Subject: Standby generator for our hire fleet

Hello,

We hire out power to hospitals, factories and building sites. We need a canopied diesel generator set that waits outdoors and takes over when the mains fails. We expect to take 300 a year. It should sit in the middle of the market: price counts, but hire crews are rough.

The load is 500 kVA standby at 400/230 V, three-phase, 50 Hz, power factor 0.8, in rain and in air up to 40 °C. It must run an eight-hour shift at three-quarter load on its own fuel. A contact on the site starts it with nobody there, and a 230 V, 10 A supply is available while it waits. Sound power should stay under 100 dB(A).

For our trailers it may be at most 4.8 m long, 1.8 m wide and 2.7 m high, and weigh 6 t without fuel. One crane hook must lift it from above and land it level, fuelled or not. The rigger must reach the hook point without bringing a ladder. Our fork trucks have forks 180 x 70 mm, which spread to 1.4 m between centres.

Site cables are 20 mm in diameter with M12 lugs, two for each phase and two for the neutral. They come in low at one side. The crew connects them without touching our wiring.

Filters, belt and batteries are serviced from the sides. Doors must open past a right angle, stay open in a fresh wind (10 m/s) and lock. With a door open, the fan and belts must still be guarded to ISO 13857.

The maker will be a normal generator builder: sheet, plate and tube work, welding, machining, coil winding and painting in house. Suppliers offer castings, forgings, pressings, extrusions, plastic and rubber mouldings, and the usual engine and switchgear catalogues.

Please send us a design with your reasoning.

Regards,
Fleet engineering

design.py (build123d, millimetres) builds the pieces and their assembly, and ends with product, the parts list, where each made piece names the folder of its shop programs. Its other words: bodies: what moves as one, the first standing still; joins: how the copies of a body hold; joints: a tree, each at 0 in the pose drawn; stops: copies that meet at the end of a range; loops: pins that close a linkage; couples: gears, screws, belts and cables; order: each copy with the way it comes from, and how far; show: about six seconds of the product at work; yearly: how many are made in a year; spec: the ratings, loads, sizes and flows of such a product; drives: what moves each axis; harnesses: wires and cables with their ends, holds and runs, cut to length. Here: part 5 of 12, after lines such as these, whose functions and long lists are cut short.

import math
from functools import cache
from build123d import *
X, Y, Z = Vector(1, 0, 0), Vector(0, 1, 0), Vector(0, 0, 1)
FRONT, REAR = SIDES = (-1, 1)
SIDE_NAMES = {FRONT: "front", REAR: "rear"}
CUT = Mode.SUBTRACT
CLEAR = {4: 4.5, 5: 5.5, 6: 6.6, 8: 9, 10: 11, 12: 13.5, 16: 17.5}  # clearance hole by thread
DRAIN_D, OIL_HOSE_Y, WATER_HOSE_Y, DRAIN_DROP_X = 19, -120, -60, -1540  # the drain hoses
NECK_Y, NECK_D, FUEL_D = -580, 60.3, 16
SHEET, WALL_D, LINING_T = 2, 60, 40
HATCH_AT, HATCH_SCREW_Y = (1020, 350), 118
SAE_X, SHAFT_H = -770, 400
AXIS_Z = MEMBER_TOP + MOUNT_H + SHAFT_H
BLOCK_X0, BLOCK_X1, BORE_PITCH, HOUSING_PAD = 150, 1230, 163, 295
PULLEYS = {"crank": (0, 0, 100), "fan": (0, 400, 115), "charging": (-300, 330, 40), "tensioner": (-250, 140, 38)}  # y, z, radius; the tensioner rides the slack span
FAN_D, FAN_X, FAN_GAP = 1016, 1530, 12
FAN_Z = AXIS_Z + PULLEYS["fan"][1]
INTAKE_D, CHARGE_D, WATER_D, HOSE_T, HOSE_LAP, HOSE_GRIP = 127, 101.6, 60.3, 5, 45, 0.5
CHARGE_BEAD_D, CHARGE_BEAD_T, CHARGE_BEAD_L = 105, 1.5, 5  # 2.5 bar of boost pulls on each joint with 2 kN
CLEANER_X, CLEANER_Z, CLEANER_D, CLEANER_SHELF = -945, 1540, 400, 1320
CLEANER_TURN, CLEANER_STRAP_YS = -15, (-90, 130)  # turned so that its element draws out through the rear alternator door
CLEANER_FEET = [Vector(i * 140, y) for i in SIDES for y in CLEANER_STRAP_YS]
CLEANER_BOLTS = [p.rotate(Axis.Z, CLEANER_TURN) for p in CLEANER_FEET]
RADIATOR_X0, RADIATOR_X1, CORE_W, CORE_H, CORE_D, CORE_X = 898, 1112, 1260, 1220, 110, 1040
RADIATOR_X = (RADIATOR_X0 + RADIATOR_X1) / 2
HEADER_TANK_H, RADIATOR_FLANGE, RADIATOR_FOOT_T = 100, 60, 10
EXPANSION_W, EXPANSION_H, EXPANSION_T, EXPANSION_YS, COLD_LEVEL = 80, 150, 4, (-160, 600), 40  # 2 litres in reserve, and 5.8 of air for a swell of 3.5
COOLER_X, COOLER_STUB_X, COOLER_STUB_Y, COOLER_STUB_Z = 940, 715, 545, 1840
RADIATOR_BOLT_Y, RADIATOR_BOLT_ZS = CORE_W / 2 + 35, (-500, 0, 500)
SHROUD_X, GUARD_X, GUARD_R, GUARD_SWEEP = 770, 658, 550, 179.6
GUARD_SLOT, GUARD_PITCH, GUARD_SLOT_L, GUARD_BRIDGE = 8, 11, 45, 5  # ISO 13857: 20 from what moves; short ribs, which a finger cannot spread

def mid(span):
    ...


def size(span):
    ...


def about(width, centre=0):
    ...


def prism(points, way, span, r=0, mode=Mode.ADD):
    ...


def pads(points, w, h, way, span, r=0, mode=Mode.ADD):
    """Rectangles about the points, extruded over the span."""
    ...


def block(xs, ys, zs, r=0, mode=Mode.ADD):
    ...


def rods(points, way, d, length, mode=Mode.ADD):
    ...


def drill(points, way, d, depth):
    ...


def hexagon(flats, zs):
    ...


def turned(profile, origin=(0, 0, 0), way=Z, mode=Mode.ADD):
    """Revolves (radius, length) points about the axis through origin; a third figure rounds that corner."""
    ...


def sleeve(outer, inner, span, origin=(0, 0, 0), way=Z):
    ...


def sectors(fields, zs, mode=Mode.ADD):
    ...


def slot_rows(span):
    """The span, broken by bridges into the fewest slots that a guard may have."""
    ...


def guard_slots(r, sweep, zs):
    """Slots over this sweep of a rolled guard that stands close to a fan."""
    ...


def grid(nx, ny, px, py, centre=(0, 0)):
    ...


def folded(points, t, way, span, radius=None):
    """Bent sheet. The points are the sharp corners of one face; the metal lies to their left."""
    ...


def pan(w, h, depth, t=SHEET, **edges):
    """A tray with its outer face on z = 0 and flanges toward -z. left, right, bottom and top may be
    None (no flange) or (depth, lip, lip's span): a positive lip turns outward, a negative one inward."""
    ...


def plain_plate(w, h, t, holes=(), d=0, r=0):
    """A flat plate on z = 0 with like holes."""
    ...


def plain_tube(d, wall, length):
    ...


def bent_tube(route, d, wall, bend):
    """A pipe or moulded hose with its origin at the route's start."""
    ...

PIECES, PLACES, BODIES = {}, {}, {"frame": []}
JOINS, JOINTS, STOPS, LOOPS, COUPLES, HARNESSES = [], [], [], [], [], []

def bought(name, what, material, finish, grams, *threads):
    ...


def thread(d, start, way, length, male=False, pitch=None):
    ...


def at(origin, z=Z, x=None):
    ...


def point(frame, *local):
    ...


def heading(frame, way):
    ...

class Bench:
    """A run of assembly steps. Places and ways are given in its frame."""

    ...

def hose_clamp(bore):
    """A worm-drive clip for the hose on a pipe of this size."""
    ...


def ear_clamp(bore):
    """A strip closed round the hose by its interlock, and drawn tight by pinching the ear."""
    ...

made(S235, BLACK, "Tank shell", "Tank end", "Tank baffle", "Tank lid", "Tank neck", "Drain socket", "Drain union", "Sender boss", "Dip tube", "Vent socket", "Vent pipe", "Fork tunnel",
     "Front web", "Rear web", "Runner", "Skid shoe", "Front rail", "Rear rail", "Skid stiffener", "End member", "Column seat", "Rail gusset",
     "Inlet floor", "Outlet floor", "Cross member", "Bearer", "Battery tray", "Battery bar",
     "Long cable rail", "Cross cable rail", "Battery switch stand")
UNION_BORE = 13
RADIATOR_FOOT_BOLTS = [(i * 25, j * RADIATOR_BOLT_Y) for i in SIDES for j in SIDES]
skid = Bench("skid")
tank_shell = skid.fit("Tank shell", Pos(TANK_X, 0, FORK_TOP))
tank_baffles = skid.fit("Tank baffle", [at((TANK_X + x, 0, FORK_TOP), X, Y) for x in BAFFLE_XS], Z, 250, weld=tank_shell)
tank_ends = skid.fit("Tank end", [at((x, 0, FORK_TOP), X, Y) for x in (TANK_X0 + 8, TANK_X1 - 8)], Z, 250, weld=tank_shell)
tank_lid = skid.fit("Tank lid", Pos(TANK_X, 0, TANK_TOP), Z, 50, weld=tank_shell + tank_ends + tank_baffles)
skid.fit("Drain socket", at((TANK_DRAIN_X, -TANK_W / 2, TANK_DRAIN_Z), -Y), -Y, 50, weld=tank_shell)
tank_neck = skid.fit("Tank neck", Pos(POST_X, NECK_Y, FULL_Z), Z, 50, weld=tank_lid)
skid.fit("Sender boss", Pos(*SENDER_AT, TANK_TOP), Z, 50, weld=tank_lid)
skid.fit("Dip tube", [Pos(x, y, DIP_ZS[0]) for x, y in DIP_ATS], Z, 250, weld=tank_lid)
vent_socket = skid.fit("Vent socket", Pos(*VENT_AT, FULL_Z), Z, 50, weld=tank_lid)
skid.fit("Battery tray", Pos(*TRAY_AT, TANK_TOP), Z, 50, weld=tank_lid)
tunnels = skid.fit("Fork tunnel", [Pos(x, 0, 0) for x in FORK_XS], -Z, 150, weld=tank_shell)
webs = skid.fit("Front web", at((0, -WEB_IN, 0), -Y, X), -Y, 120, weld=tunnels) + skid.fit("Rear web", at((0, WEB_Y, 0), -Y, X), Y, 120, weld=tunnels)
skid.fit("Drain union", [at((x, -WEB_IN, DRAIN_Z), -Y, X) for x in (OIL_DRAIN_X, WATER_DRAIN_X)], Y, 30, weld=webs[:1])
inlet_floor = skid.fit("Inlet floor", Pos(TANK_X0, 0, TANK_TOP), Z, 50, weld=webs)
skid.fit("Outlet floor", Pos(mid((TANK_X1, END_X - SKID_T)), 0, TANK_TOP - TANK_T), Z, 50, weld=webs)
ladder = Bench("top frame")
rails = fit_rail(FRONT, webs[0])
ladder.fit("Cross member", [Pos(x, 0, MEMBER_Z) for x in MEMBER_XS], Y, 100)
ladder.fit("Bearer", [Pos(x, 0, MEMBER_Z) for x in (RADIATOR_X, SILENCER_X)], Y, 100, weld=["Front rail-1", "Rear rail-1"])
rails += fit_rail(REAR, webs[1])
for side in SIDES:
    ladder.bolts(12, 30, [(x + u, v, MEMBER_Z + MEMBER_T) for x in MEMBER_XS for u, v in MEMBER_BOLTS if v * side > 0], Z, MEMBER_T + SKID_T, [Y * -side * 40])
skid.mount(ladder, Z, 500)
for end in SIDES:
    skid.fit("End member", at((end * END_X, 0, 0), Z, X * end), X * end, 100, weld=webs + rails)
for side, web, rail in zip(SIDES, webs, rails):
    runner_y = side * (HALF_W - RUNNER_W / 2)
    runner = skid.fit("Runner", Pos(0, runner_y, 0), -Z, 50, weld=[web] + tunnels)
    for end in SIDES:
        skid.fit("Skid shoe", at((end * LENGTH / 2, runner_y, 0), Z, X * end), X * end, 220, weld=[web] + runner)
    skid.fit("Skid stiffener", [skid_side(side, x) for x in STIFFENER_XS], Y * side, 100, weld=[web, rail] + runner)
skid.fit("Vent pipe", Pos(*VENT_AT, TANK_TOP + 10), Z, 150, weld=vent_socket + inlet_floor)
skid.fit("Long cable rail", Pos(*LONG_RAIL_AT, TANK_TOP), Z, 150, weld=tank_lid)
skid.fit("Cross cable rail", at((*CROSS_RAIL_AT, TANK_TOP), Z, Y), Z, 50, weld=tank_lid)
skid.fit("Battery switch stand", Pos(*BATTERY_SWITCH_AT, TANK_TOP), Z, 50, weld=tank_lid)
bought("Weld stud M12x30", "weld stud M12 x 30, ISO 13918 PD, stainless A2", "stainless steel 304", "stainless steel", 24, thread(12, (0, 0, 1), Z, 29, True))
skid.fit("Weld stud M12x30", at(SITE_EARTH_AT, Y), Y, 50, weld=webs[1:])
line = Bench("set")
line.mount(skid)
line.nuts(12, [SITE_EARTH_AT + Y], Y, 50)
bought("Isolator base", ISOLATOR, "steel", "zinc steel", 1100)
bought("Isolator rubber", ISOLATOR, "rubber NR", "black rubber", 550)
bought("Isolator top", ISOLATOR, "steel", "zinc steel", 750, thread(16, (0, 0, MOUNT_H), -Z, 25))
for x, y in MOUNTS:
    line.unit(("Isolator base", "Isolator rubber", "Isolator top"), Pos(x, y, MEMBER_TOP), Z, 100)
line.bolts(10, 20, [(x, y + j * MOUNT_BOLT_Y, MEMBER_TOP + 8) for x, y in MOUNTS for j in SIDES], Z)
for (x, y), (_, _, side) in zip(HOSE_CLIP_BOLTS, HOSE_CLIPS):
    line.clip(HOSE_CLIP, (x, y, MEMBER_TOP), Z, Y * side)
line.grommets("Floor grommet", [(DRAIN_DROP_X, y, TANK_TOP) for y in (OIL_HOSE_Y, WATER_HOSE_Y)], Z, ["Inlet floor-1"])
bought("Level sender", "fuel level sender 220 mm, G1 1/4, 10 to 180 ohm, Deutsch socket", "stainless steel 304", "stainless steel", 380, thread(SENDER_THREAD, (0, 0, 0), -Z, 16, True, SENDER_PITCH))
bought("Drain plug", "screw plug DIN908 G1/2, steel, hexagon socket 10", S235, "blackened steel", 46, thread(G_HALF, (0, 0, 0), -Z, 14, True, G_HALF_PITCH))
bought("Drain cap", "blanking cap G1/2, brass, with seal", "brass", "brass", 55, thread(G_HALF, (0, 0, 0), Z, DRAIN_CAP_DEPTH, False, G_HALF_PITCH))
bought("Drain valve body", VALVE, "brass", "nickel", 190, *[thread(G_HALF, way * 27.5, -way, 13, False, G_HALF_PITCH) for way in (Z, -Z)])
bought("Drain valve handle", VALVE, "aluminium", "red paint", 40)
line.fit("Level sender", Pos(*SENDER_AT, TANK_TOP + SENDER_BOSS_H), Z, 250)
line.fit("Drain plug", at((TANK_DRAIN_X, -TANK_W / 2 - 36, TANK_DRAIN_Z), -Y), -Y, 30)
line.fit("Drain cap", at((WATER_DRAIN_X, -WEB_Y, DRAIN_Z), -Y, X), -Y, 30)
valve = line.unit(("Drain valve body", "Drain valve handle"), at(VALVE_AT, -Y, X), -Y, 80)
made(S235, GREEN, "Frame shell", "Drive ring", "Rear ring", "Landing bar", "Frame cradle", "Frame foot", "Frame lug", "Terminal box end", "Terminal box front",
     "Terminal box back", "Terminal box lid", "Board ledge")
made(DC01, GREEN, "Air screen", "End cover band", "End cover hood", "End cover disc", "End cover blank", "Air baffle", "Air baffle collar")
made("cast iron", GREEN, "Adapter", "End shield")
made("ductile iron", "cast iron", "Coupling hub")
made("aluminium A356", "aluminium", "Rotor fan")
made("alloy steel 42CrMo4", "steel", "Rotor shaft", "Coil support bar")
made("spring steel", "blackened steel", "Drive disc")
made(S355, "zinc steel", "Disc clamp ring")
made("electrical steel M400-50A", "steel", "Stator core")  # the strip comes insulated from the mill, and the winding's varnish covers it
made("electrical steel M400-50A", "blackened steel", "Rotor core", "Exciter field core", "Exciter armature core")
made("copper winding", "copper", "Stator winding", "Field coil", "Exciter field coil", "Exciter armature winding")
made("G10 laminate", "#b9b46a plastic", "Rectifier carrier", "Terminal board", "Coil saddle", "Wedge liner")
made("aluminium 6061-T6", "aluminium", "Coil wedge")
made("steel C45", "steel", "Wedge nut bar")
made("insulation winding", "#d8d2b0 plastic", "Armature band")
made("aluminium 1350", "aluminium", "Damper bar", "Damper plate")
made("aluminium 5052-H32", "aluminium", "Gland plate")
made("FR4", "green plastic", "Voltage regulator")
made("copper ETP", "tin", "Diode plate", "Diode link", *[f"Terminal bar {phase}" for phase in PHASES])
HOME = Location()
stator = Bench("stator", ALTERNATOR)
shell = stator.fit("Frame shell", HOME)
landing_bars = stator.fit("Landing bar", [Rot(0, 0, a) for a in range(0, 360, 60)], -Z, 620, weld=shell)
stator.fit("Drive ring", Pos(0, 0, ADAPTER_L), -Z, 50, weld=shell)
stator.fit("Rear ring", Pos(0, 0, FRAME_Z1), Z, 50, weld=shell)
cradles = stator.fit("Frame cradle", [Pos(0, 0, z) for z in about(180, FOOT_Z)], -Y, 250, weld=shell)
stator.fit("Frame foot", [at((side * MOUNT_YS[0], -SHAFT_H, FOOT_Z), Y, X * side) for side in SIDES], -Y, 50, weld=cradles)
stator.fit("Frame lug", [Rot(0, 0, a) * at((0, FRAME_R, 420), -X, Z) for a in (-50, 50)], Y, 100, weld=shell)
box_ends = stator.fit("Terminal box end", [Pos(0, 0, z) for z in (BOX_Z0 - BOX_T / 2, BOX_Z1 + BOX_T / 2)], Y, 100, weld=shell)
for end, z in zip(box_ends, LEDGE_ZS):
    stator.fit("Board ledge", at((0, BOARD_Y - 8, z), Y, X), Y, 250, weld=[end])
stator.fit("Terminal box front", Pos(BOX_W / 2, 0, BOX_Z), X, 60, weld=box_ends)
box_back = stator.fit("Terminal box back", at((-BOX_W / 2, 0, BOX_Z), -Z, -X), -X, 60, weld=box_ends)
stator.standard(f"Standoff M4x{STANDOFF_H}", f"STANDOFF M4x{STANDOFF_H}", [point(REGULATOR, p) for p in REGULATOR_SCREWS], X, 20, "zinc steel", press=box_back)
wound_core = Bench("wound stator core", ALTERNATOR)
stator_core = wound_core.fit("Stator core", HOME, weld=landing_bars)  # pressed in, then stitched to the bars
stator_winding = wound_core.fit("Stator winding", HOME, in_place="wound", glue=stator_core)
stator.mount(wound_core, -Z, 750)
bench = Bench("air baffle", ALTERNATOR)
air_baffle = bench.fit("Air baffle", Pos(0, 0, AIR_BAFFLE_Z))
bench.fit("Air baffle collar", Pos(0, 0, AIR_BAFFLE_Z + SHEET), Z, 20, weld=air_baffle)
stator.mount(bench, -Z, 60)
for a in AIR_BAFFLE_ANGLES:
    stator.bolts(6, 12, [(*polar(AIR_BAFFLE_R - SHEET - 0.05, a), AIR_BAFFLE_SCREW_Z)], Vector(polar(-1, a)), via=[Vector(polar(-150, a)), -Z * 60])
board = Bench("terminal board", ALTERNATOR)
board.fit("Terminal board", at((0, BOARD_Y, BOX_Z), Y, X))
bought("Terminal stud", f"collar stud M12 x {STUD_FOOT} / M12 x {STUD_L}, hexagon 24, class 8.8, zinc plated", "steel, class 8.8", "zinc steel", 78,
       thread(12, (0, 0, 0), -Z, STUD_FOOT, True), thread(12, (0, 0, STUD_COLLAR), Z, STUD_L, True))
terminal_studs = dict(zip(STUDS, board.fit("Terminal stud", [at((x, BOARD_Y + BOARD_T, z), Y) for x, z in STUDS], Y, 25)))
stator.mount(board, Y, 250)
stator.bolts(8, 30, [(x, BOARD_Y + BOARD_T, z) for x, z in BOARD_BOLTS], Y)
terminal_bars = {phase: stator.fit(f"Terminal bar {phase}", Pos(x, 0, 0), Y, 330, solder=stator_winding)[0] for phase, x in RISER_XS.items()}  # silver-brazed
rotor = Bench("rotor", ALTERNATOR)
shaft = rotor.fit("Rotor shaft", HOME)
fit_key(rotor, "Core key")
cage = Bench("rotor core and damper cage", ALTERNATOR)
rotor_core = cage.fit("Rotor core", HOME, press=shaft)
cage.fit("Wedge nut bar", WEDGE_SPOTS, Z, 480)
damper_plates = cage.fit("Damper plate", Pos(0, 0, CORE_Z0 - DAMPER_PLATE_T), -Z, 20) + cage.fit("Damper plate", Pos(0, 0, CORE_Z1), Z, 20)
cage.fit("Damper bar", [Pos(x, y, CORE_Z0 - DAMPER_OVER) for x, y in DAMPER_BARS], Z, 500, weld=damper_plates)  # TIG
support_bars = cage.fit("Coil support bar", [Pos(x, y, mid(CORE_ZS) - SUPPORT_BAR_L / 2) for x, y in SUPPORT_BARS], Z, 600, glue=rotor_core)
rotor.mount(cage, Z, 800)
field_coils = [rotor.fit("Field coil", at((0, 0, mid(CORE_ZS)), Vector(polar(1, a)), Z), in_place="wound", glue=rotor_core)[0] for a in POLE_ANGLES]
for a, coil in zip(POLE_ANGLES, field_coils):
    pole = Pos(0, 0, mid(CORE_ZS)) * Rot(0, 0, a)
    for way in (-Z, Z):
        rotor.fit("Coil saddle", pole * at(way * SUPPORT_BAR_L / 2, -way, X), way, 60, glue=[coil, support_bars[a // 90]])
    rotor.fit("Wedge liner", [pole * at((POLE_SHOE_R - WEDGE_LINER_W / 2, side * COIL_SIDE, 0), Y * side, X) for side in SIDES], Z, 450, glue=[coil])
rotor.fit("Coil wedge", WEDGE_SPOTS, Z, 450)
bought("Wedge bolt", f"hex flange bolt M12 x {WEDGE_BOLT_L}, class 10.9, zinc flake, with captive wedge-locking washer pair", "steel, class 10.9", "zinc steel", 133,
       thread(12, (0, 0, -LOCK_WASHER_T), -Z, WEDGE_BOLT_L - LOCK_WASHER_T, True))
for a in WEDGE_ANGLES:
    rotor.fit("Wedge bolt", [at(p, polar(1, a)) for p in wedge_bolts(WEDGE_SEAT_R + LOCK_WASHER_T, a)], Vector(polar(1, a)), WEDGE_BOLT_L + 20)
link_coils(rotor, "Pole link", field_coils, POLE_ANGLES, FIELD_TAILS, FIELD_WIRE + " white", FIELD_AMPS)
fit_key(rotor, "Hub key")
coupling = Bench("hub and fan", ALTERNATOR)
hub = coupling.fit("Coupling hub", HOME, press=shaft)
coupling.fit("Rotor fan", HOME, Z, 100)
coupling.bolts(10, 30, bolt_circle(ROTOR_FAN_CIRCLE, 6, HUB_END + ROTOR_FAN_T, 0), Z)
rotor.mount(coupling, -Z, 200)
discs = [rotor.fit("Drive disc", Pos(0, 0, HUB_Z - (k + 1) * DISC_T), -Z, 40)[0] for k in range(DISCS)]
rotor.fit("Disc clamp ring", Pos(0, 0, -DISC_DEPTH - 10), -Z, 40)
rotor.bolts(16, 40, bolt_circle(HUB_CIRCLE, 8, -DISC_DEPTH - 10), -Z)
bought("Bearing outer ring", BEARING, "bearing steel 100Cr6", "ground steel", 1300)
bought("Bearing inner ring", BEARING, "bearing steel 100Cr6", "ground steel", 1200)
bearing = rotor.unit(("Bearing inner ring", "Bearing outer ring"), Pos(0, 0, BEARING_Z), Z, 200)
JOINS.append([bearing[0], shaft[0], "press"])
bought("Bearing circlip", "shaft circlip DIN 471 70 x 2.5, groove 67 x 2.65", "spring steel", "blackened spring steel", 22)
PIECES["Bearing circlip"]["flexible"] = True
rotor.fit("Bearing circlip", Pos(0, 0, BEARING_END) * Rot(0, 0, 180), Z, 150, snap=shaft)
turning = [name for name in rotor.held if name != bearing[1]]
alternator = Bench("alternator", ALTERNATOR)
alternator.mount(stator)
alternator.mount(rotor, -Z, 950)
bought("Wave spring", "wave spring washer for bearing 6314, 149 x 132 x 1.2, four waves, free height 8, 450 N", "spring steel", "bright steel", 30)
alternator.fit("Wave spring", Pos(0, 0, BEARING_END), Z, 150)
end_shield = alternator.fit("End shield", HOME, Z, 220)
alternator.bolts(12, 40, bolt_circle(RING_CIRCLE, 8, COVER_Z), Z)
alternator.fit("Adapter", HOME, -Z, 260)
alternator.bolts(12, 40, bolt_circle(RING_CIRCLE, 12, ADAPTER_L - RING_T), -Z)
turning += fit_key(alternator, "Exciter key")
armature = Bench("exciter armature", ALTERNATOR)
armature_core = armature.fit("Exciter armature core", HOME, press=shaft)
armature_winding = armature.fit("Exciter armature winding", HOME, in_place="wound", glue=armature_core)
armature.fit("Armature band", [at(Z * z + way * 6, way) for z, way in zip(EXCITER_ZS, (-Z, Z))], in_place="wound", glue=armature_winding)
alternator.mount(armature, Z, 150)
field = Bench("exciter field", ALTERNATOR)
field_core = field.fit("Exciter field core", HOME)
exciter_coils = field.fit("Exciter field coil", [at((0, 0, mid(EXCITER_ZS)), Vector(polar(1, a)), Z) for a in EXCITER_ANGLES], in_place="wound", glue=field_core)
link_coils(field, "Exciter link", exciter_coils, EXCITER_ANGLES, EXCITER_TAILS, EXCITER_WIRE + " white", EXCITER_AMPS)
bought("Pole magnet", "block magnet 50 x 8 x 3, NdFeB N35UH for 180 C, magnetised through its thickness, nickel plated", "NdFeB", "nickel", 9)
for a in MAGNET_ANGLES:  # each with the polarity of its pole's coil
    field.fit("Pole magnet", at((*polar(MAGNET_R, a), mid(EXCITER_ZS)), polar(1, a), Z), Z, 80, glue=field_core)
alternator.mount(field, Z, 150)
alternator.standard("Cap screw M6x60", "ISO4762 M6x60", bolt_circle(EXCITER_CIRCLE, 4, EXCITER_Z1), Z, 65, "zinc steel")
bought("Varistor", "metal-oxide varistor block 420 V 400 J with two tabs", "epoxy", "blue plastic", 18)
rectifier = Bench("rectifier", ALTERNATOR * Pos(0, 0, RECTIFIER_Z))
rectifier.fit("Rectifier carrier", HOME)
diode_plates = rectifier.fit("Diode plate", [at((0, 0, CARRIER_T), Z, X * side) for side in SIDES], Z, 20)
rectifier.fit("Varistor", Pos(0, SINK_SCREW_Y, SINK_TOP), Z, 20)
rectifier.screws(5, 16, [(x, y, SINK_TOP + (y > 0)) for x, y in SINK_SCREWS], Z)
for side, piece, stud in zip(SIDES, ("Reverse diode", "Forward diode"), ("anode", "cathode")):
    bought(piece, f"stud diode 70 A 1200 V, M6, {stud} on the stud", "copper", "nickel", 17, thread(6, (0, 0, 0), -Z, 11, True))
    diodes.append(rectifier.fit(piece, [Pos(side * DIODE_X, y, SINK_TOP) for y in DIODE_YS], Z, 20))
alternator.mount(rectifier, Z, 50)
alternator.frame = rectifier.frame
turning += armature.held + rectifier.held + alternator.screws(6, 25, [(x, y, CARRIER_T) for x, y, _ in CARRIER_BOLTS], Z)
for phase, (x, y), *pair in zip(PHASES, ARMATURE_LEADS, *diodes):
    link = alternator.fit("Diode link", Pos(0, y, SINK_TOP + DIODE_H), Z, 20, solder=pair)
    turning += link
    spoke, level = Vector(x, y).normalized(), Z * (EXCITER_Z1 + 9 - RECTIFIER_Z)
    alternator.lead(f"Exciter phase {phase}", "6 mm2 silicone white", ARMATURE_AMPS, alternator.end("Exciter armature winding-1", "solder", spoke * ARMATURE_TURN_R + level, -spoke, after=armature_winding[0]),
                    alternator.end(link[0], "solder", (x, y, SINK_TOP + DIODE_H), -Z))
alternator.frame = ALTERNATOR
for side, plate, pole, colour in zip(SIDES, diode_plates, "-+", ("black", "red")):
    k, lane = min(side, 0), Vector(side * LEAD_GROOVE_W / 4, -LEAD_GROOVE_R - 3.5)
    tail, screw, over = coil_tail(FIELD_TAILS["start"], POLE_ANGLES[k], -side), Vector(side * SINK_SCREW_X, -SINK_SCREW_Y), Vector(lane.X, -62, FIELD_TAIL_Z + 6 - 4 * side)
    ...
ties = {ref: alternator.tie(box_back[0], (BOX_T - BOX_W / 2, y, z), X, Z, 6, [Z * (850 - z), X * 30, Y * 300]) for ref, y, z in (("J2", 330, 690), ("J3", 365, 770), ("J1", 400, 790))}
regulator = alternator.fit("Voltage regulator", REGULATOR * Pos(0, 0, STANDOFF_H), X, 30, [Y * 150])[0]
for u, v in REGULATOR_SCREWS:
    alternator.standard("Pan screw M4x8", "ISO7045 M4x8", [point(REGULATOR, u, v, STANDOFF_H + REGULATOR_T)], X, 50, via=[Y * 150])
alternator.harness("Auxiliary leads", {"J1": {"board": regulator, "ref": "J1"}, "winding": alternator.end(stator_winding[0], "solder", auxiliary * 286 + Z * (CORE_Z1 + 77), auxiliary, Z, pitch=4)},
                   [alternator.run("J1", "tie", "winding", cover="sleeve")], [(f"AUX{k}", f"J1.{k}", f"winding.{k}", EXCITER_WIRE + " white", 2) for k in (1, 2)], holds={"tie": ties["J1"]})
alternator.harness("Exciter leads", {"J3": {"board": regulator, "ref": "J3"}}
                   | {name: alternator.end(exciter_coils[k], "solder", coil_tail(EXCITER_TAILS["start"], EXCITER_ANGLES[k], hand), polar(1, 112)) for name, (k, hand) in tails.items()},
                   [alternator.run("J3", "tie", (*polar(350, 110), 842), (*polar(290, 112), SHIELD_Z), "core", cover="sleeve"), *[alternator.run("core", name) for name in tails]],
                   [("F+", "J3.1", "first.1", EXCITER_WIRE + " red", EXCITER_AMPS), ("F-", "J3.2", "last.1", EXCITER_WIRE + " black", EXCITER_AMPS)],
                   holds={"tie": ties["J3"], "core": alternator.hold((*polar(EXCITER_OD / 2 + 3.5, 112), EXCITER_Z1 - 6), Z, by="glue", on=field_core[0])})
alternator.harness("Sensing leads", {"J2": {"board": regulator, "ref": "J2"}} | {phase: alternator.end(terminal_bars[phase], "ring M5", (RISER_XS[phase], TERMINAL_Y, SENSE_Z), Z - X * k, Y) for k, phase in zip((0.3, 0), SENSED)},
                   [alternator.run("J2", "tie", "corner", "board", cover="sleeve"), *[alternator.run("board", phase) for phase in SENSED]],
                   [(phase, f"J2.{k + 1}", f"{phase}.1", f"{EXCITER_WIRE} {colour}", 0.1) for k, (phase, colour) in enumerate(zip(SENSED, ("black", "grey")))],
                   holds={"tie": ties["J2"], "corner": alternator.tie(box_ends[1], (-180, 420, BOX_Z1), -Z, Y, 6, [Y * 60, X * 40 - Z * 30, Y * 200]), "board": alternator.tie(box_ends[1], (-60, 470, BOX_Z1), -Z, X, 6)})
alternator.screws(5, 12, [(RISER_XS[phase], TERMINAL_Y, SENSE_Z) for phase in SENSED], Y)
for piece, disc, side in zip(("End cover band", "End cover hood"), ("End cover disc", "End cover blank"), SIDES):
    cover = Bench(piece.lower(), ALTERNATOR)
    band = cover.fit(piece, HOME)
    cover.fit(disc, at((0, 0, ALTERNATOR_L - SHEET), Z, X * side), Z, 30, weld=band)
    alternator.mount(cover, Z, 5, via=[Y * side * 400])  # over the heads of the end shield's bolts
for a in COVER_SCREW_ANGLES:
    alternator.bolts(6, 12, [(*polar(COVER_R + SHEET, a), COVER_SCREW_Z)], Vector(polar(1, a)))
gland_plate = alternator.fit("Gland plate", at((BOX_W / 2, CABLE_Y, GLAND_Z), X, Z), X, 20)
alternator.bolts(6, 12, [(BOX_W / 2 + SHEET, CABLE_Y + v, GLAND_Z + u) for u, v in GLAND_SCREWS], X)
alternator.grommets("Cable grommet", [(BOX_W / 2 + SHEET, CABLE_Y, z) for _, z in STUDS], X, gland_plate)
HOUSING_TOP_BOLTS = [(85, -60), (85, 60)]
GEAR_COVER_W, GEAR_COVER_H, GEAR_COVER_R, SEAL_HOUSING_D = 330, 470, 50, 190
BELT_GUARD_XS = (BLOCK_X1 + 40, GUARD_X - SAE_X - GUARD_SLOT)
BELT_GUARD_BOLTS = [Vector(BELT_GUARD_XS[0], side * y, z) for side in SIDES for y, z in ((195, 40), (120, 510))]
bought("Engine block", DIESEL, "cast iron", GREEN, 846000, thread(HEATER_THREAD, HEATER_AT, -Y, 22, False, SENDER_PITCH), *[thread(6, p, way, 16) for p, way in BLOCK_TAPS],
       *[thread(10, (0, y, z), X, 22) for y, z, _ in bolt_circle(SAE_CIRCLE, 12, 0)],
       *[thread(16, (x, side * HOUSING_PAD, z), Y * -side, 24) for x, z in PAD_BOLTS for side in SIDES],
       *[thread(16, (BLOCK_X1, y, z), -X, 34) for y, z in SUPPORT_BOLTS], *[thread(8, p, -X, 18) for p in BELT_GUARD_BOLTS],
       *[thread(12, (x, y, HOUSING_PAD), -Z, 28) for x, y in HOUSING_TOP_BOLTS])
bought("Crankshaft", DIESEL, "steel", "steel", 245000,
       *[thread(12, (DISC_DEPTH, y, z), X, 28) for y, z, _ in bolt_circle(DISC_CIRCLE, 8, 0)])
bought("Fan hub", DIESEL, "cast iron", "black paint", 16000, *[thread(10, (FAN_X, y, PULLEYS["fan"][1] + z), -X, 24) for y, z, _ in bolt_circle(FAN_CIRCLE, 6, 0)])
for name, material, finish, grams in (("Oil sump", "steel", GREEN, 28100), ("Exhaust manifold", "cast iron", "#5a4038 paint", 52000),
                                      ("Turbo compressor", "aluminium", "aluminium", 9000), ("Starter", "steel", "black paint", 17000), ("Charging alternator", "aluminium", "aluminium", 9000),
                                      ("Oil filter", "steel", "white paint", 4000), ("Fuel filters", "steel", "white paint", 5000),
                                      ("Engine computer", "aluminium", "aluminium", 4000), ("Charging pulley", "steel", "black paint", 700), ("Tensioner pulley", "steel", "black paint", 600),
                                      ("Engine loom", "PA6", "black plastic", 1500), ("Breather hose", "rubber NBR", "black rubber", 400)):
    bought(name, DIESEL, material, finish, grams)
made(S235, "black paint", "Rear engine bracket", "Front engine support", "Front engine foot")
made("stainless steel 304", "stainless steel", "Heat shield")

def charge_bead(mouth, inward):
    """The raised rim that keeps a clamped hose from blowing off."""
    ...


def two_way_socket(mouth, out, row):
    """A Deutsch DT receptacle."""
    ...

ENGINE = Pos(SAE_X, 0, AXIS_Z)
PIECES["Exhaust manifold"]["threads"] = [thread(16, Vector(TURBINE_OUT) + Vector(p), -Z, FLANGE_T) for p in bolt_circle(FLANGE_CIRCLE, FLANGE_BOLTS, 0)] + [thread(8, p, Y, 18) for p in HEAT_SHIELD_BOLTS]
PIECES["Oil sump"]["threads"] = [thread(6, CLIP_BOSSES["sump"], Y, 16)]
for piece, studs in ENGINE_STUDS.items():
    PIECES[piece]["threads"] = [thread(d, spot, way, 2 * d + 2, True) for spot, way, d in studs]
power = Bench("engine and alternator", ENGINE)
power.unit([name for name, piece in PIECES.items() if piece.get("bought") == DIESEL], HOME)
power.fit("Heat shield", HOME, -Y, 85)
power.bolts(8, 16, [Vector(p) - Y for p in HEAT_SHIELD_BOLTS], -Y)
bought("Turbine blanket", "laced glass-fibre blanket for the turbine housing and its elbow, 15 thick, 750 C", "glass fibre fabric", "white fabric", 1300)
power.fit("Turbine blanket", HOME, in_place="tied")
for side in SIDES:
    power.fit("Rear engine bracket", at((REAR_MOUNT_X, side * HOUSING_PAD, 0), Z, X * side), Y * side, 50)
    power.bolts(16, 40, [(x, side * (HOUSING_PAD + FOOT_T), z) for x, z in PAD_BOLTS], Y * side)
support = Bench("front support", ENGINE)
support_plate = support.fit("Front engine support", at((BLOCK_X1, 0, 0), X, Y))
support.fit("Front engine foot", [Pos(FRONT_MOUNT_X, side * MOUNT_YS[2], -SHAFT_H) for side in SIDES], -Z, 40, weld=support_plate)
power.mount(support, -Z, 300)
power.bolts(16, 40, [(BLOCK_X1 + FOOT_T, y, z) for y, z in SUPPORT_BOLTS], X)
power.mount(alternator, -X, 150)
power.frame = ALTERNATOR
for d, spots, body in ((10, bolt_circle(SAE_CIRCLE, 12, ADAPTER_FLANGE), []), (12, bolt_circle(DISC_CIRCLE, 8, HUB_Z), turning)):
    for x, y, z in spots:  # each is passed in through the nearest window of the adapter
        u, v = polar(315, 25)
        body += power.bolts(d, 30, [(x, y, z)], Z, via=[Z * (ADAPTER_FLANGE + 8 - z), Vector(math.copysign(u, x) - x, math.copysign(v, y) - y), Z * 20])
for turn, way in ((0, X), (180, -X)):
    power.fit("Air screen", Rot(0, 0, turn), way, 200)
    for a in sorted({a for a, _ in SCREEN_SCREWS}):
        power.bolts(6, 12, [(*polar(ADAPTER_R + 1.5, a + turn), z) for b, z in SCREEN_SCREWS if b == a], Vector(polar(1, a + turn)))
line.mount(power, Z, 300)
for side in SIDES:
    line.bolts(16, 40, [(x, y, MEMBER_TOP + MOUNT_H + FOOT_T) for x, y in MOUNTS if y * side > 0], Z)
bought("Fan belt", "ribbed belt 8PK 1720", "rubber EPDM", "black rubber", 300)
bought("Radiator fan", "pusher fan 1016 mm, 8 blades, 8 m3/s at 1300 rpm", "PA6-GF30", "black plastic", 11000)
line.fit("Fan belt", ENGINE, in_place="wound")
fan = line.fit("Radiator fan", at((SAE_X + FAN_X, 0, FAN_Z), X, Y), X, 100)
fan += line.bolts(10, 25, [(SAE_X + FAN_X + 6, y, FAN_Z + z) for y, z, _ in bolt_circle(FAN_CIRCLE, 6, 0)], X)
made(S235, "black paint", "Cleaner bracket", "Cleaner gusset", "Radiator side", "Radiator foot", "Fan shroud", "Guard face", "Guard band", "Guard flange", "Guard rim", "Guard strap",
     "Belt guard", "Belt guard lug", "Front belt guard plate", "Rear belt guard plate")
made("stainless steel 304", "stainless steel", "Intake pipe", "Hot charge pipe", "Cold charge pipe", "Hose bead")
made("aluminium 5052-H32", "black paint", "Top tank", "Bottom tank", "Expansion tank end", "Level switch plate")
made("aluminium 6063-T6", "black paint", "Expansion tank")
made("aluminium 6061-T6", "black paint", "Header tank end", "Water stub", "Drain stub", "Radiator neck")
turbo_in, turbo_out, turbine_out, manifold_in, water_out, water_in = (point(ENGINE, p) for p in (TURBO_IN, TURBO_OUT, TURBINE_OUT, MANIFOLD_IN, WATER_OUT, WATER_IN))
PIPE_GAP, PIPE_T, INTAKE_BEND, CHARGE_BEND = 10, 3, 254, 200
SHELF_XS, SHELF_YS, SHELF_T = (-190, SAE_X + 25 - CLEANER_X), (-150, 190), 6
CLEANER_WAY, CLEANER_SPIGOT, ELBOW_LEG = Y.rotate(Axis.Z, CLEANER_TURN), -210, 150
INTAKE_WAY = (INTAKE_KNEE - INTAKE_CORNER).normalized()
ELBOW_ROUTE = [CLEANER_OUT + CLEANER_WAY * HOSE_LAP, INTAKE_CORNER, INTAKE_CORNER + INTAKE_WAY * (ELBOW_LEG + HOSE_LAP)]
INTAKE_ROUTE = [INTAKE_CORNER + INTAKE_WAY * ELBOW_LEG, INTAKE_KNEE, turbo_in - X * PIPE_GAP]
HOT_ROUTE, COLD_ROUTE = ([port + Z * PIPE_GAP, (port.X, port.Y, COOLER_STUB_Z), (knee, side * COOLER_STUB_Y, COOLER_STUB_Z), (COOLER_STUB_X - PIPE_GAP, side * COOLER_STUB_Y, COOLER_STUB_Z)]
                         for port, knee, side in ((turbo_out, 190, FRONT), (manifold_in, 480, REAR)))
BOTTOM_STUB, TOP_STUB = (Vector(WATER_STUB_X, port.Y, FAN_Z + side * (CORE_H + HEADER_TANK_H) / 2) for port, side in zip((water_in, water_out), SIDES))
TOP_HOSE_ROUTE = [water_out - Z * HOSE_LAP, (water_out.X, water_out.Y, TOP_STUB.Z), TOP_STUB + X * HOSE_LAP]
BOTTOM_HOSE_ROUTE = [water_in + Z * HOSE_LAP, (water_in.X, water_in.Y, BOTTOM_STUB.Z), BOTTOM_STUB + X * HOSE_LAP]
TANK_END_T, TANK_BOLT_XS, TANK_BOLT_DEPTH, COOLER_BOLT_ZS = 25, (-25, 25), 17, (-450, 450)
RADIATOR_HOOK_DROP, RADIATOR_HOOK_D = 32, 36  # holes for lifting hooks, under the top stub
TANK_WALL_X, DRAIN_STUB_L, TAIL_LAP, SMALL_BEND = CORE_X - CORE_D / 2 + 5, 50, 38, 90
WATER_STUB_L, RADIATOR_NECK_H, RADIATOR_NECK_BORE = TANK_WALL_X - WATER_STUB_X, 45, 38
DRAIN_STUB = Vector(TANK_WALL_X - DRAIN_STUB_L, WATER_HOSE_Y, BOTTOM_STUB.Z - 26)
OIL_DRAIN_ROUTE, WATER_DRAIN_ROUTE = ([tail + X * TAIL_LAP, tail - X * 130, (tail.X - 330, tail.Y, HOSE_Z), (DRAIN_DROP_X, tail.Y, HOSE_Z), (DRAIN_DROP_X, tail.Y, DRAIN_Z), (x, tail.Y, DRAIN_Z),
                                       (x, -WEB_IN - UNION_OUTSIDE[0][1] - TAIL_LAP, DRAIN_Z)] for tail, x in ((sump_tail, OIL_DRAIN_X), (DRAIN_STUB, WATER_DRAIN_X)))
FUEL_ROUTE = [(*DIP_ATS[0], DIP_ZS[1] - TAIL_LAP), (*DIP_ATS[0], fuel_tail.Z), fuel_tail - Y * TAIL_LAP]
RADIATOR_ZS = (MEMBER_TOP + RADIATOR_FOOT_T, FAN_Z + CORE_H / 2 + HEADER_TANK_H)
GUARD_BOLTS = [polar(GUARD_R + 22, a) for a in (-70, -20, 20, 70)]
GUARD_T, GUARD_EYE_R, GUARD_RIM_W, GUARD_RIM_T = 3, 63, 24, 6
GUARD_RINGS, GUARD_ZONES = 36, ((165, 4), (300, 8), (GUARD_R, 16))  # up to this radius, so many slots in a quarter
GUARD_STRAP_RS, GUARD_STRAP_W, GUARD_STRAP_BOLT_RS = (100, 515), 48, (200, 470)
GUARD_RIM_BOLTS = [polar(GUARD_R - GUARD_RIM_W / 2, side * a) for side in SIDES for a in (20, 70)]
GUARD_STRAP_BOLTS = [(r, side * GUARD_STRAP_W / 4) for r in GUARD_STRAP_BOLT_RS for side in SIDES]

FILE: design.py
CAP_THREAD, CAP_PITCH, CAP_THREAD_L = 48, 3, 16
NECK_SEAT = CAP_THREAD + 0.2
NECK_DIP, NECK_BLEED_D, NECK_BLEED_Z = EXPANSION_H - COLD_LEVEL, 3, -12  # filling stops at the neck's foot; the bleed hole lets the cap blow off air
AIR_VENT_D, AIR_VENT_YS = 6, about(size(EXPANSION_YS) - 60, mid(EXPANSION_YS))
SWITCH_PLATE_T, LEVEL_SWITCH_MOUTH = 12, Vector(0, 0, 45)  # the socket lies on its axis and inside its hexagon, so that a box spanner turns it
SHROUD_TIES = grid(2, 1, 140, 0, (490, -40))  # on its rear side, for the level switch's cable: height, depth
BELT_GUARD_LINE = [(1, -138), (105, -138), (400, 160), (400, 550), (1, 550)]  # one half, about the crank's axis; the fan guard closes its front
BELT_GUARD_W, BELT_GUARD_LUG_T = size(BELT_GUARD_XS) - SHEET, 6
BELT_GUARD_RUNS = [(Vector(0, *a), Vector(0, *b)) for a, b in zip(BELT_GUARD_LINE[1:], BELT_GUARD_LINE[2:])]
BELT_GUARD_FACES = [Plane((a + b) / 2, x_dir=X, z_dir=(b - a).cross(X)) for a, b in BELT_GUARD_RUNS]  # each has a screw in its middle


def make_cleaner_bracket():
    foot = AXIS_Z + HOUSING_PAD - CLEANER_SHELF
    with BuildPart() as bracket:
        folded([(SHELF_XS[1] + 100, foot + SHELF_T), (SHELF_XS[1], foot + SHELF_T), (SHELF_XS[1], 0), (SHELF_XS[0], 0)], SHELF_T, Y, SHELF_YS)
        drill(CLEANER_BOLTS, -Z, 10, SHELF_T)  # tapped M10
        drill([(SAE_X + x - CLEANER_X, y, foot) for x, y in HOUSING_TOP_BOLTS], Z, CLEAR[12], SHELF_T)
    return bracket.part


def make_cleaner_gusset():
    tip = 20 - size(SHELF_XS)
    with BuildPart() as gusset:  # from the bracket's inside corner, over the alternator's flange
        prism([(tip, 0), (-10, 0), (0, -10), (0, -62), (-50, -62), (-160, -26), (tip, -10)], Y, about(SHELF_T))
    return gusset.part


def make_air_cleaner():
    r, foot = CLEANER_D / 2, CLEANER_SHELF - CLEANER_Z
    with BuildPart() as cleaner:
        turned([(0, CLEANER_SPIGOT), (INTAKE_D / 2, CLEANER_SPIGOT), (INTAKE_D / 2, -155), (r - 25, -145), (r, -120), (r, 370), (r + 8, 370), (r + 8, 400), (r - 30, 425), (0, 430)], way=Y)
        for y in CLEANER_STRAP_YS:  # straps and their feet
            rods([(0, y - 20, 0)], Y, CLEANER_D + 6, 40)
            block(about(200), about(40, y), (foot, -150))
            block(about(310), about(40, y), (foot, foot + 6))
        turned([(0, 0), (85, 0), (85, r + 60), (130, r + 60), (130, r + 100), (60, r + 125), (0, r + 125)], (0, 275, 0))  # inlet hood
        drill([(0, CLEANER_SPIGOT, 0)], Y, INTAKE_D - 6, 300)
        drill([p + Z * foot for p in CLEANER_FEET], Z, CLEAR[10], 6)
    return cleaner.part


def make_intake_elbow():
    return bent_tube(ELBOW_ROUTE, INTAKE_D + 2 * HOSE_T, HOSE_T + HOSE_GRIP, 110)


def make_intake_pipe():
    return bent_tube(INTAKE_ROUTE, INTAKE_D, PIPE_T, INTAKE_BEND)


def make_hot_charge_pipe():
    return bent_tube(HOT_ROUTE, CHARGE_D, PIPE_T, CHARGE_BEND)


def make_cold_charge_pipe():
    return bent_tube(COLD_ROUTE, CHARGE_D, PIPE_T, CHARGE_BEND)

def make_hose_bead():
    return plain_tube(CHARGE_BEAD_D, CHARGE_BEAD_T, CHARGE_BEAD_L)  # welded on each end of a charge pipe, so that the clamped hose cannot blow off


def hump_hose(bore):
    r, end = bore / 2, HOSE_LAP + PIPE_GAP / 2
    with BuildPart() as hose:
        turned([(r - HOSE_GRIP, -end), (r + HOSE_T, -end), (r + HOSE_T, -12), (r + HOSE_T + 7, -4), (r + HOSE_T + 7, 4), (r + HOSE_T, 12), (r + HOSE_T, end), (r - HOSE_GRIP, end)])
    return hose.part


def make_intake_hose():
    return hump_hose(INTAKE_D)


def make_charge_hose():
    return hump_hose(CHARGE_D)


def make_intake_clamp():
    return hose_clamp(INTAKE_D)


def make_charge_clamp():
    r, band = CHARGE_D / 2 + HOSE_T, 19
    with BuildPart() as clamp:  # a T-bolt and its nut draw the band's two loops together
        rods([(0, 0, -band / 2)], Z, 2 * r + 1.6, band)
        rods([(x, r + 4, -band / 2) for x in about(28)], Z, 12, band)
        rods([(-14, r + 5, 0)], X, 6, 58)
        with BuildSketch(Plane((19, r + 5, 0), z_dir=X)):
            RegularPolygon(5, 6, major_radius=False)
        extrude(amount=9)
        drill([(0, 0, -band / 2)], Z, 2 * r, band)
    return clamp.part


def make_hose_clamp():
    return hose_clamp(WATER_D)


def make_top_hose():
    return bent_tube(TOP_HOSE_ROUTE, WATER_D + 2 * HOSE_T, HOSE_T + HOSE_GRIP, 120)


def make_bottom_hose():
    return bent_tube(BOTTOM_HOSE_ROUTE, WATER_D + 2 * HOSE_T, HOSE_T + HOSE_GRIP, 100)


def make_radiator_core():
    with BuildPart() as core:
        block(about(CORE_D), about(CORE_W), about(CORE_H))
        pads(grid(62, 1, 20, 0), 12, CORE_H - 30, X, about(CORE_D), mode=CUT)
        pads(grid(1, 61, 0, 20), CORE_D - 24, 5, Z, about(CORE_H), mode=CUT)  # the water tubes
    return core.part


def make_charge_cooler():
    stubs = [(COOLER_STUB_X - COOLER_X, side * COOLER_STUB_Y, COOLER_STUB_Z - FAN_Z) for side in SIDES]
    with BuildPart() as cooler:
        block(about(70), about(CORE_W), about(CORE_H - 24), 8)
        pads(grid(1, 48, 0, 24), 960, 14, X, about(70), mode=CUT)
        rods(stubs, X, CHARGE_D, COOLER_X - COOLER_STUB_X)
        for stub in stubs:
            charge_bead(stub, X)
        drill(stubs, X, CHARGE_D - 6, COOLER_X - COOLER_STUB_X)
        pads(grid(2, 1, 1090, 0), 120, CORE_H - 34, X, about(60), mode=CUT)  # the end tanks, and the tubes between them
        pads(grid(1, 47, 0, 24), 1090, 7, X, about(60), mode=CUT)
        for side in SIDES:
            drill([(0, side * CORE_W / 2, z) for z in COOLER_BOLT_ZS], Y * -side, 10, 20)
    return cooler.part


def header_tank(stub):
    """Open toward z = 0, with the hose stub's hole at (x side, y)."""
    folded([(CORE_D / 2 - 5, 0), (CORE_D / 2 - 5, HEADER_TANK_H), (5 - CORE_D / 2, HEADER_TANK_H), (5 - CORE_D / 2, 0)], 4, Y, about(CORE_W - 2 * TANK_END_T))
    drill([(0, stub[1], HEADER_TANK_H / 2)], X * stub[0], WATER_D - 6, CORE_D)


def make_top_tank():
    with BuildPart() as tank:
        header_tank((-1, TOP_STUB.Y))
        drill([(0, HATCH_AT[1], HEADER_TANK_H)], -Z, RADIATOR_NECK_BORE, 4)
        drill([(0, y, HEADER_TANK_H) for y in AIR_VENT_YS], -Z, AIR_VENT_D, 4)  # air rises into the expansion tank
    return tank.part


def make_expansion_tank():
    with BuildPart() as tank:  # a box tube, welded onto the top tank
        block(about(EXPANSION_W), EXPANSION_YS, (0, EXPANSION_H))
        block(about(EXPANSION_W - 2 * EXPANSION_T), EXPANSION_YS, (EXPANSION_T, EXPANSION_H - EXPANSION_T), mode=CUT)
        drill([(0, HATCH_AT[1], EXPANSION_H)], -Z, NECK_SEAT, EXPANSION_T)
        drill([(0, HATCH_AT[1], 0)], Z, RADIATOR_NECK_BORE, EXPANSION_T)
        drill([(0, y, 0) for y in AIR_VENT_YS], Z, AIR_VENT_D, EXPANSION_T)
    return tank.part


def make_expansion_tank_end():
    return plain_plate(EXPANSION_W, EXPANSION_H, EXPANSION_T)


def make_level_switch_plate():
    return plain_plate(EXPANSION_W, EXPANSION_H, SWITCH_PLATE_T, [(0, (COLD_LEVEL - EXPANSION_H) / 2)], 16)  # tapped M16


def make_coolant_level_switch():
    with BuildPart() as switch:
        hexagon(27, (0, 12))
        turned([(0, -35), (4, -35, 2), (4, -SWITCH_PLATE_T), (8, -SWITCH_PLATE_T), (8, 20), (0, 20)])
        two_way_socket(LEVEL_SWITCH_MOUTH, Z, X)
    return switch.part


def make_bottom_tank():
    with BuildPart() as tank:
        header_tank((-1, -BOTTOM_STUB.Y))
        drill([(0, -DRAIN_STUB.Y, FAN_Z - CORE_H / 2 - DRAIN_STUB.Z)], -X, UNION_BORE, CORE_D)
    return tank.part


def make_header_tank_end():
    with BuildPart() as end:
        block(about(CORE_D), about(HEADER_TANK_H), (-TANK_END_T, 0))
        drill([(x, 0, 0) for x in TANK_BOLT_XS], -Z, 8, TANK_BOLT_DEPTH)  # tapped M8, blind
    return end.part


def beaded(d, length):
    """The outside of a hose stub, from its tip."""
    return [(d / 2 - 1, 0), (d / 2 + 0.8, 4), (d / 2 + 0.8, 6), (d / 2, 8), (d / 2, length)]


def hose_stub(d, length):
    with BuildPart() as stub:
        turned([(d / 2 - PIPE_T, 0), *beaded(d, length), (d / 2 - PIPE_T, length)])
    return stub.part


def make_water_stub():
    return hose_stub(WATER_D, WATER_STUB_L)


def make_drain_stub():
    return hose_stub(DRAIN_D, DRAIN_STUB_L)


def small_hose(route, bore):
    return bent_tube(route, bore + 2 * HOSE_T, HOSE_T + HOSE_GRIP, SMALL_BEND)


def make_fuel_hose():
    return small_hose(FUEL_ROUTE, FUEL_D)


def make_oil_drain_hose():
    return small_hose(OIL_DRAIN_ROUTE, DRAIN_D)


def make_coolant_drain_hose():
    return small_hose(WATER_DRAIN_ROUTE, DRAIN_D)


def make_fuel_clamp():
    return ear_clamp(FUEL_D)


def make_drain_clamp():
    return ear_clamp(DRAIN_D)


def make_radiator_neck():
    with BuildPart() as neck:
        sleeve(CAP_THREAD, RADIATOR_NECK_BORE, (-NECK_DIP, RADIATOR_NECK_H))
        drill([(0, 0, NECK_BLEED_Z)], X, NECK_BLEED_D, CAP_THREAD)
    return neck.part


def make_radiator_cap():
    with BuildPart() as cap:
        rods([(0, 0, -16)], Z, 62, 24)
        block(about(86), about(22), (0, 8), 8)
        drill([(0, 0, 0)], -Z, CAP_THREAD, CAP_THREAD_L)
    return cap.part


def make_radiator_side():
    half = (RADIATOR_X1 - RADIATOR_X0) / 2
    with BuildPart() as side:
        folded([(-half, RADIATOR_FLANGE), (-half, 0), (half, 0), (half, RADIATOR_FLANGE)], 4, Z, [z - FAN_Z for z in RADIATOR_ZS])
        for hand in SIDES:  # pierced for either side of the core
            drill([(hand * (CORE_X + x - RADIATOR_X), 0, stub.Z - FAN_Z) for x in TANK_BOLT_XS for stub in (BOTTOM_STUB, TOP_STUB)], Y, CLEAR[8], 4)
            drill([(hand * (COOLER_X - RADIATOR_X), 0, z) for z in COOLER_BOLT_ZS], Y, CLEAR[10], 4)
            drill([(hand * (COOLER_X - RADIATOR_X), 0, TOP_STUB.Z - RADIATOR_HOOK_DROP - FAN_Z)], Y, RADIATOR_HOOK_D, 4)
        drill([(-half, RADIATOR_BOLT_Y - CORE_W / 2, z) for z in RADIATOR_BOLT_ZS], X, 8, 2 * half)  # tapped M8 in both flanges
    return side.part


def make_radiator_foot():
    return plain_plate(RADIATOR_X1 - RADIATOR_X0, 90, RADIATOR_FOOT_T, [(x, 0) for x, y in RADIATOR_FOOT_BOLTS if y > 0], CLEAR[10])


def make_fan_shroud():
    deep = RADIATOR_X0 - SHROUD_X
    lip = (deep, RADIATOR_FLANGE, None)
    with BuildPart() as shroud:
        pan(CORE_W, CORE_H, deep, left=lip, right=lip)
        drill([(0, 0, 0)], -Z, FAN_D + 2 * FAN_GAP, SHEET)
        drill([(side * COOLER_STUB_Y, COOLER_STUB_Z - FAN_Z, 0) for side in SIDES], -Z, CHARGE_D + 8, SHEET)
        drill([(side * RADIATOR_BOLT_Y, z, -deep) for side in SIDES for z in RADIATOR_BOLT_ZS], Z, CLEAR[8], SHEET)
        drill([(side * u, v, 0) for side in SIDES for u, v in GUARD_BOLTS], -Z, 8.7, SHEET)  # for clinch nuts
        tie_bridges(SHROUD_TIES, False, X, (-CORE_W / 2, SHEET - CORE_W / 2))
    return shroud.part


def make_guard_face():
    slots, outer = [], GUARD_R + SHEET
    for r in (GUARD_R - GUARD_RIM_W - GUARD_PITCH * (k + 1) for k in range(GUARD_RINGS)):
        count = next(n for limit, n in GUARD_ZONES if r < limit)
        margin, bridge = math.degrees(math.asin(GUARD_STRAP_W / 2 / r)), math.degrees(GUARD_BRIDGE / r)
        pitch = (90 - 2 * margin + bridge) / count
        slots += [(r, r + GUARD_SLOT, *about(pitch - bridge, a)) for a, _ in grid(count, 1, pitch, 0, (45, 0))]
    with BuildPart() as face:  # a flat quarter, which passes through the engine door when the belt is changed
        sectors([(GUARD_EYE_R, outer, 0, 90)], (0, GUARD_T))
        block((0.5, 2 * outer), (0.5, 2 * outer), (0, GUARD_T), mode=Mode.INTERSECT)
        sectors(slots, (0, GUARD_T), CUT)
        drill([p for p in GUARD_RIM_BOLTS + GUARD_STRAP_BOLTS + [p[::-1] for p in GUARD_STRAP_BOLTS] if min(p) > 0], Z, CLEAR[6], GUARD_T)
    return face.part


def make_guard_rim():
    with BuildPart() as rim:
        sectors([(GUARD_R - GUARD_RIM_W, GUARD_R, *about(GUARD_SWEEP))], (0, GUARD_RIM_T))
        drill(GUARD_RIM_BOLTS, Z, 6, GUARD_RIM_T)  # tapped M6
    return rim.part


def make_guard_strap():
    with BuildPart() as strap:  # stiffens one quarter of the face, and takes the screws of the next
        block(GUARD_STRAP_RS, about(GUARD_STRAP_W), (0, GUARD_RIM_T), 5)
        drill([p for p in GUARD_STRAP_BOLTS if p[1] > 0], Z, 6, GUARD_RIM_T)  # tapped M6
    return strap.part


def make_guard_band():
    with BuildPart() as band:
        sectors([(GUARD_R, GUARD_R + SHEET, *about(GUARD_SWEEP))], (0, SHROUD_X - GUARD_X - GUARD_T - SHEET))
        guard_slots(GUARD_R, GUARD_SWEEP - 5, (14, 94))
    return band.part


def make_guard_flange():
    with BuildPart() as flange:
        sectors([(GUARD_R - 4, GUARD_R + 40, *about(GUARD_SWEEP))], (0, SHEET))
        drill(GUARD_BOLTS, Z, CLEAR[6], SHEET)
    return flange.part


def make_belt_guard():
    rows = slot_rows(about(BELT_GUARD_W - 20))
    with BuildPart() as guard:  # screwed on from outside; it draws off sideways, and its plate stays on the engine
        folded(BELT_GUARD_LINE, SHEET, X, about(BELT_GUARD_W))
        for (a, b), face in zip(BELT_GUARD_RUNS, BELT_GUARD_FACES):
            columns = grid(1, int(((b - a).length - 40) / GUARD_PITCH), 0, GUARD_PITCH)
            with BuildSketch(face):
                with Locations(*[(mid(row), v) for row in rows for _, v in columns if math.hypot(mid(row), v) > 20]):
                    Rectangle(size(rows[0]), GUARD_SLOT)
                Circle(CLEAR[6] / 2)
            extrude(amount=-SHEET, mode=CUT)
    return guard.part


def make_belt_guard_lug():
    with BuildPart() as lug:
        block((-BELT_GUARD_W / 2, 12), about(30), (0, BELT_GUARD_LUG_T))
        drill([(0, 0, 0)], Z, 6, BELT_GUARD_LUG_T)  # tapped M6
    return lug.part


def belt_guard_plate(side):
    """Closes the belt guard toward the engine, within a finger's tip of what stands through it."""
    gap, xs, (y, z, _) = 4, (0, SHEET), PULLEYS["charging"]
    with BuildPart() as plate:
        prism([(side * u, v) for u, v in BELT_GUARD_LINE], X, xs, 4)
        pads([(0, GEAR_COVER_H / 2)], GEAR_COVER_W + 2 * gap, GEAR_COVER_H + 2 * gap, X, xs, GEAR_COVER_R + gap, CUT)
        drill([(0, 0, 0)], X, SEAL_HOUSING_D + 2 * gap, SHEET)
        drill([(0, *PULLEYS["fan"][:2])], X, 156 + 2 * gap, SHEET)
        if side * y > 0:
            with BuildSketch(Plane.YZ):
                SlotCenterPoint((0, z), (y, z), 156 + 2 * gap)
            extrude(amount=SHEET, mode=CUT)
        drill([(0, p.Y, p.Z) for p in BELT_GUARD_BOLTS], X, CLEAR[8], SHEET)
    return plate.part


def make_front_belt_guard_plate():
    return belt_guard_plate(FRONT)


def make_rear_belt_guard_plate():
    return belt_guard_plate(REAR)


bought("Air cleaner", "dry air cleaner 400 mm with paper element, straps and restriction indicator", "steel", "black paint", 16000)
bought("Intake elbow", "moulded rubber elbow hose 127 mm, 105 degrees", "rubber EPDM", "black rubber", 800)
bought("Intake hose", "silicone hump hose 127 x 100, 250 C", "silicone", "black rubber", 280)
bought("Charge hose", "silicone hump hose 102 x 100, four plies of aramid, 4 bar, 250 C", "silicone", "#c0281e plastic", 220)
bought("Top hose", "moulded coolant hose 60 mm, upper", "rubber EPDM", "black rubber", 950)
bought("Bottom hose", "moulded coolant hose 60 mm, lower", "rubber EPDM", "black rubber", 950)

for name, d, grams in (("Intake clamp", INTAKE_D, 50), ("Hose clamp", WATER_D, 34), ("Drain clamp", DRAIN_D, 6), ("Fuel clamp", FUEL_D, 5.5)):
    kind, band = ("worm-drive", 12) if d > DRAIN_D else ("one-ear", 9)
    bought(name, f"{kind} hose clip {round(d + 2 * HOSE_T)} mm, band {band} x 0.8", "stainless steel 304", "stainless steel", grams)
    PIECES[name]["flexible"] = True
bought("Charge clamp", "T-bolt hose clip 112 mm, band 19 x 0.8, M6, for 4 bar", "stainless steel 304", "stainless steel", 95)
PIECES["Charge clamp"]["flexible"] = True
bought("Coolant level switch", "coolant level switch M16, 24 V, Deutsch socket", "brass", "brass", 110, thread(16, (0, 0, 0), -Z, SWITCH_PLATE_T, True))
bought("Radiator core", "brazed aluminium radiator core 1260 x 1220 x 110 with header plates, 190 kW", "aluminium 3003-H14", "dark grey paint", 62000)
bought("Charge cooler", "aluminium charge-air cooler 1260 x 1196 x 70, 90 kW", "aluminium 3003-H14", "aluminium", 46000,
       *[thread(10, (0, side * CORE_W / 2, z), Y * -side, 20) for side in SIDES for z in COOLER_BOLT_ZS])
bought("Radiator cap", "radiator pressure cap 1 bar, M48 x 3", "stainless steel 304", "stainless steel", 130, thread(CAP_THREAD, (0, 0, 0), -Z, CAP_THREAD_L, False, CAP_PITCH))


def clamp(piece, hose, pipe, spot, way, lug=X):
    """A band clamp that squeezes a hose on its pipe."""
    line.fit(piece, at(spot, way, lug), in_place="opened", clamp=hose)
    JOINS.append([hose[0], pipe, "clamp"])


belt_guards = {}
for side in SIDES:
    bench = Bench(SIDE_NAMES[side] + " belt guard", ENGINE)
    back = bench.fit(f"{bench.name} plate".capitalize(), Pos(BELT_GUARD_XS[0], 0, 0))
    band = at((mid(BELT_GUARD_XS) + SHEET / 2, 0, 0), Z, X * side)
    belt_guards[side] = band, [(point(band, face.origin), heading(band, face.z_dir)) for face in BELT_GUARD_FACES]
    bench.fit("Belt guard lug", [at(spot - out * SHEET, -out, X) for spot, out in belt_guards[side][1]], X, 30, weld=back)
    line.mount(bench, Y * side, 420)
    line.bolts(8, 16, [point(ENGINE, p + X * SHEET) for p in BELT_GUARD_BOLTS if p.Y * side > 0], X, via=[X * 160, Y * side * 450])

CLAMP_IN = 26
hose = line.fit("Intake hose", at(turbo_in - X * PIPE_GAP / 2, X), -X, 60)
line.fit("Intake pipe", Pos(INTAKE_ROUTE[0]), -X, 60)
clamp("Intake clamp", hose, "Turbo compressor-1", turbo_in + X * CLAMP_IN, X, -Y)
clamp("Intake clamp", hose, "Intake pipe-1", turbo_in - X * (PIPE_GAP + CLAMP_IN), X, -Y)
hose = line.fit("Intake elbow", Pos(ELBOW_ROUTE[0]), -INTAKE_WAY, 60)
bench = Bench("cleaner bracket", Pos(CLEANER_X, 0, CLEANER_SHELF))
shelf = bench.fit("Cleaner bracket", HOME)
bench.fit("Cleaner gusset", [Pos(SHELF_XS[1] - SHELF_T, y, -SHELF_T) for y in about(size(SHELF_YS) - 20, mid(SHELF_YS))], -Z, 120, weld=shelf)
line.mount(bench, Z, 60)
line.bolts(12, 30, [point(ENGINE, x, y, HOUSING_PAD + SHELF_T) for x, y in HOUSING_TOP_BOLTS], Z)
line.fit("Air cleaner", Pos(CLEANER_X, 0, CLEANER_Z) * Rot(0, 0, CLEANER_TURN), CLEANER_WAY, 500)
for side in SIDES:
    line.bolts(10, 20, [p + (CLEANER_X, 0, CLEANER_SHELF + 6) for p in CLEANER_BOLTS if p.X * side > 0], Z, via=[CLEANER_WAY.cross(Z) * side * 84, Z * 440])
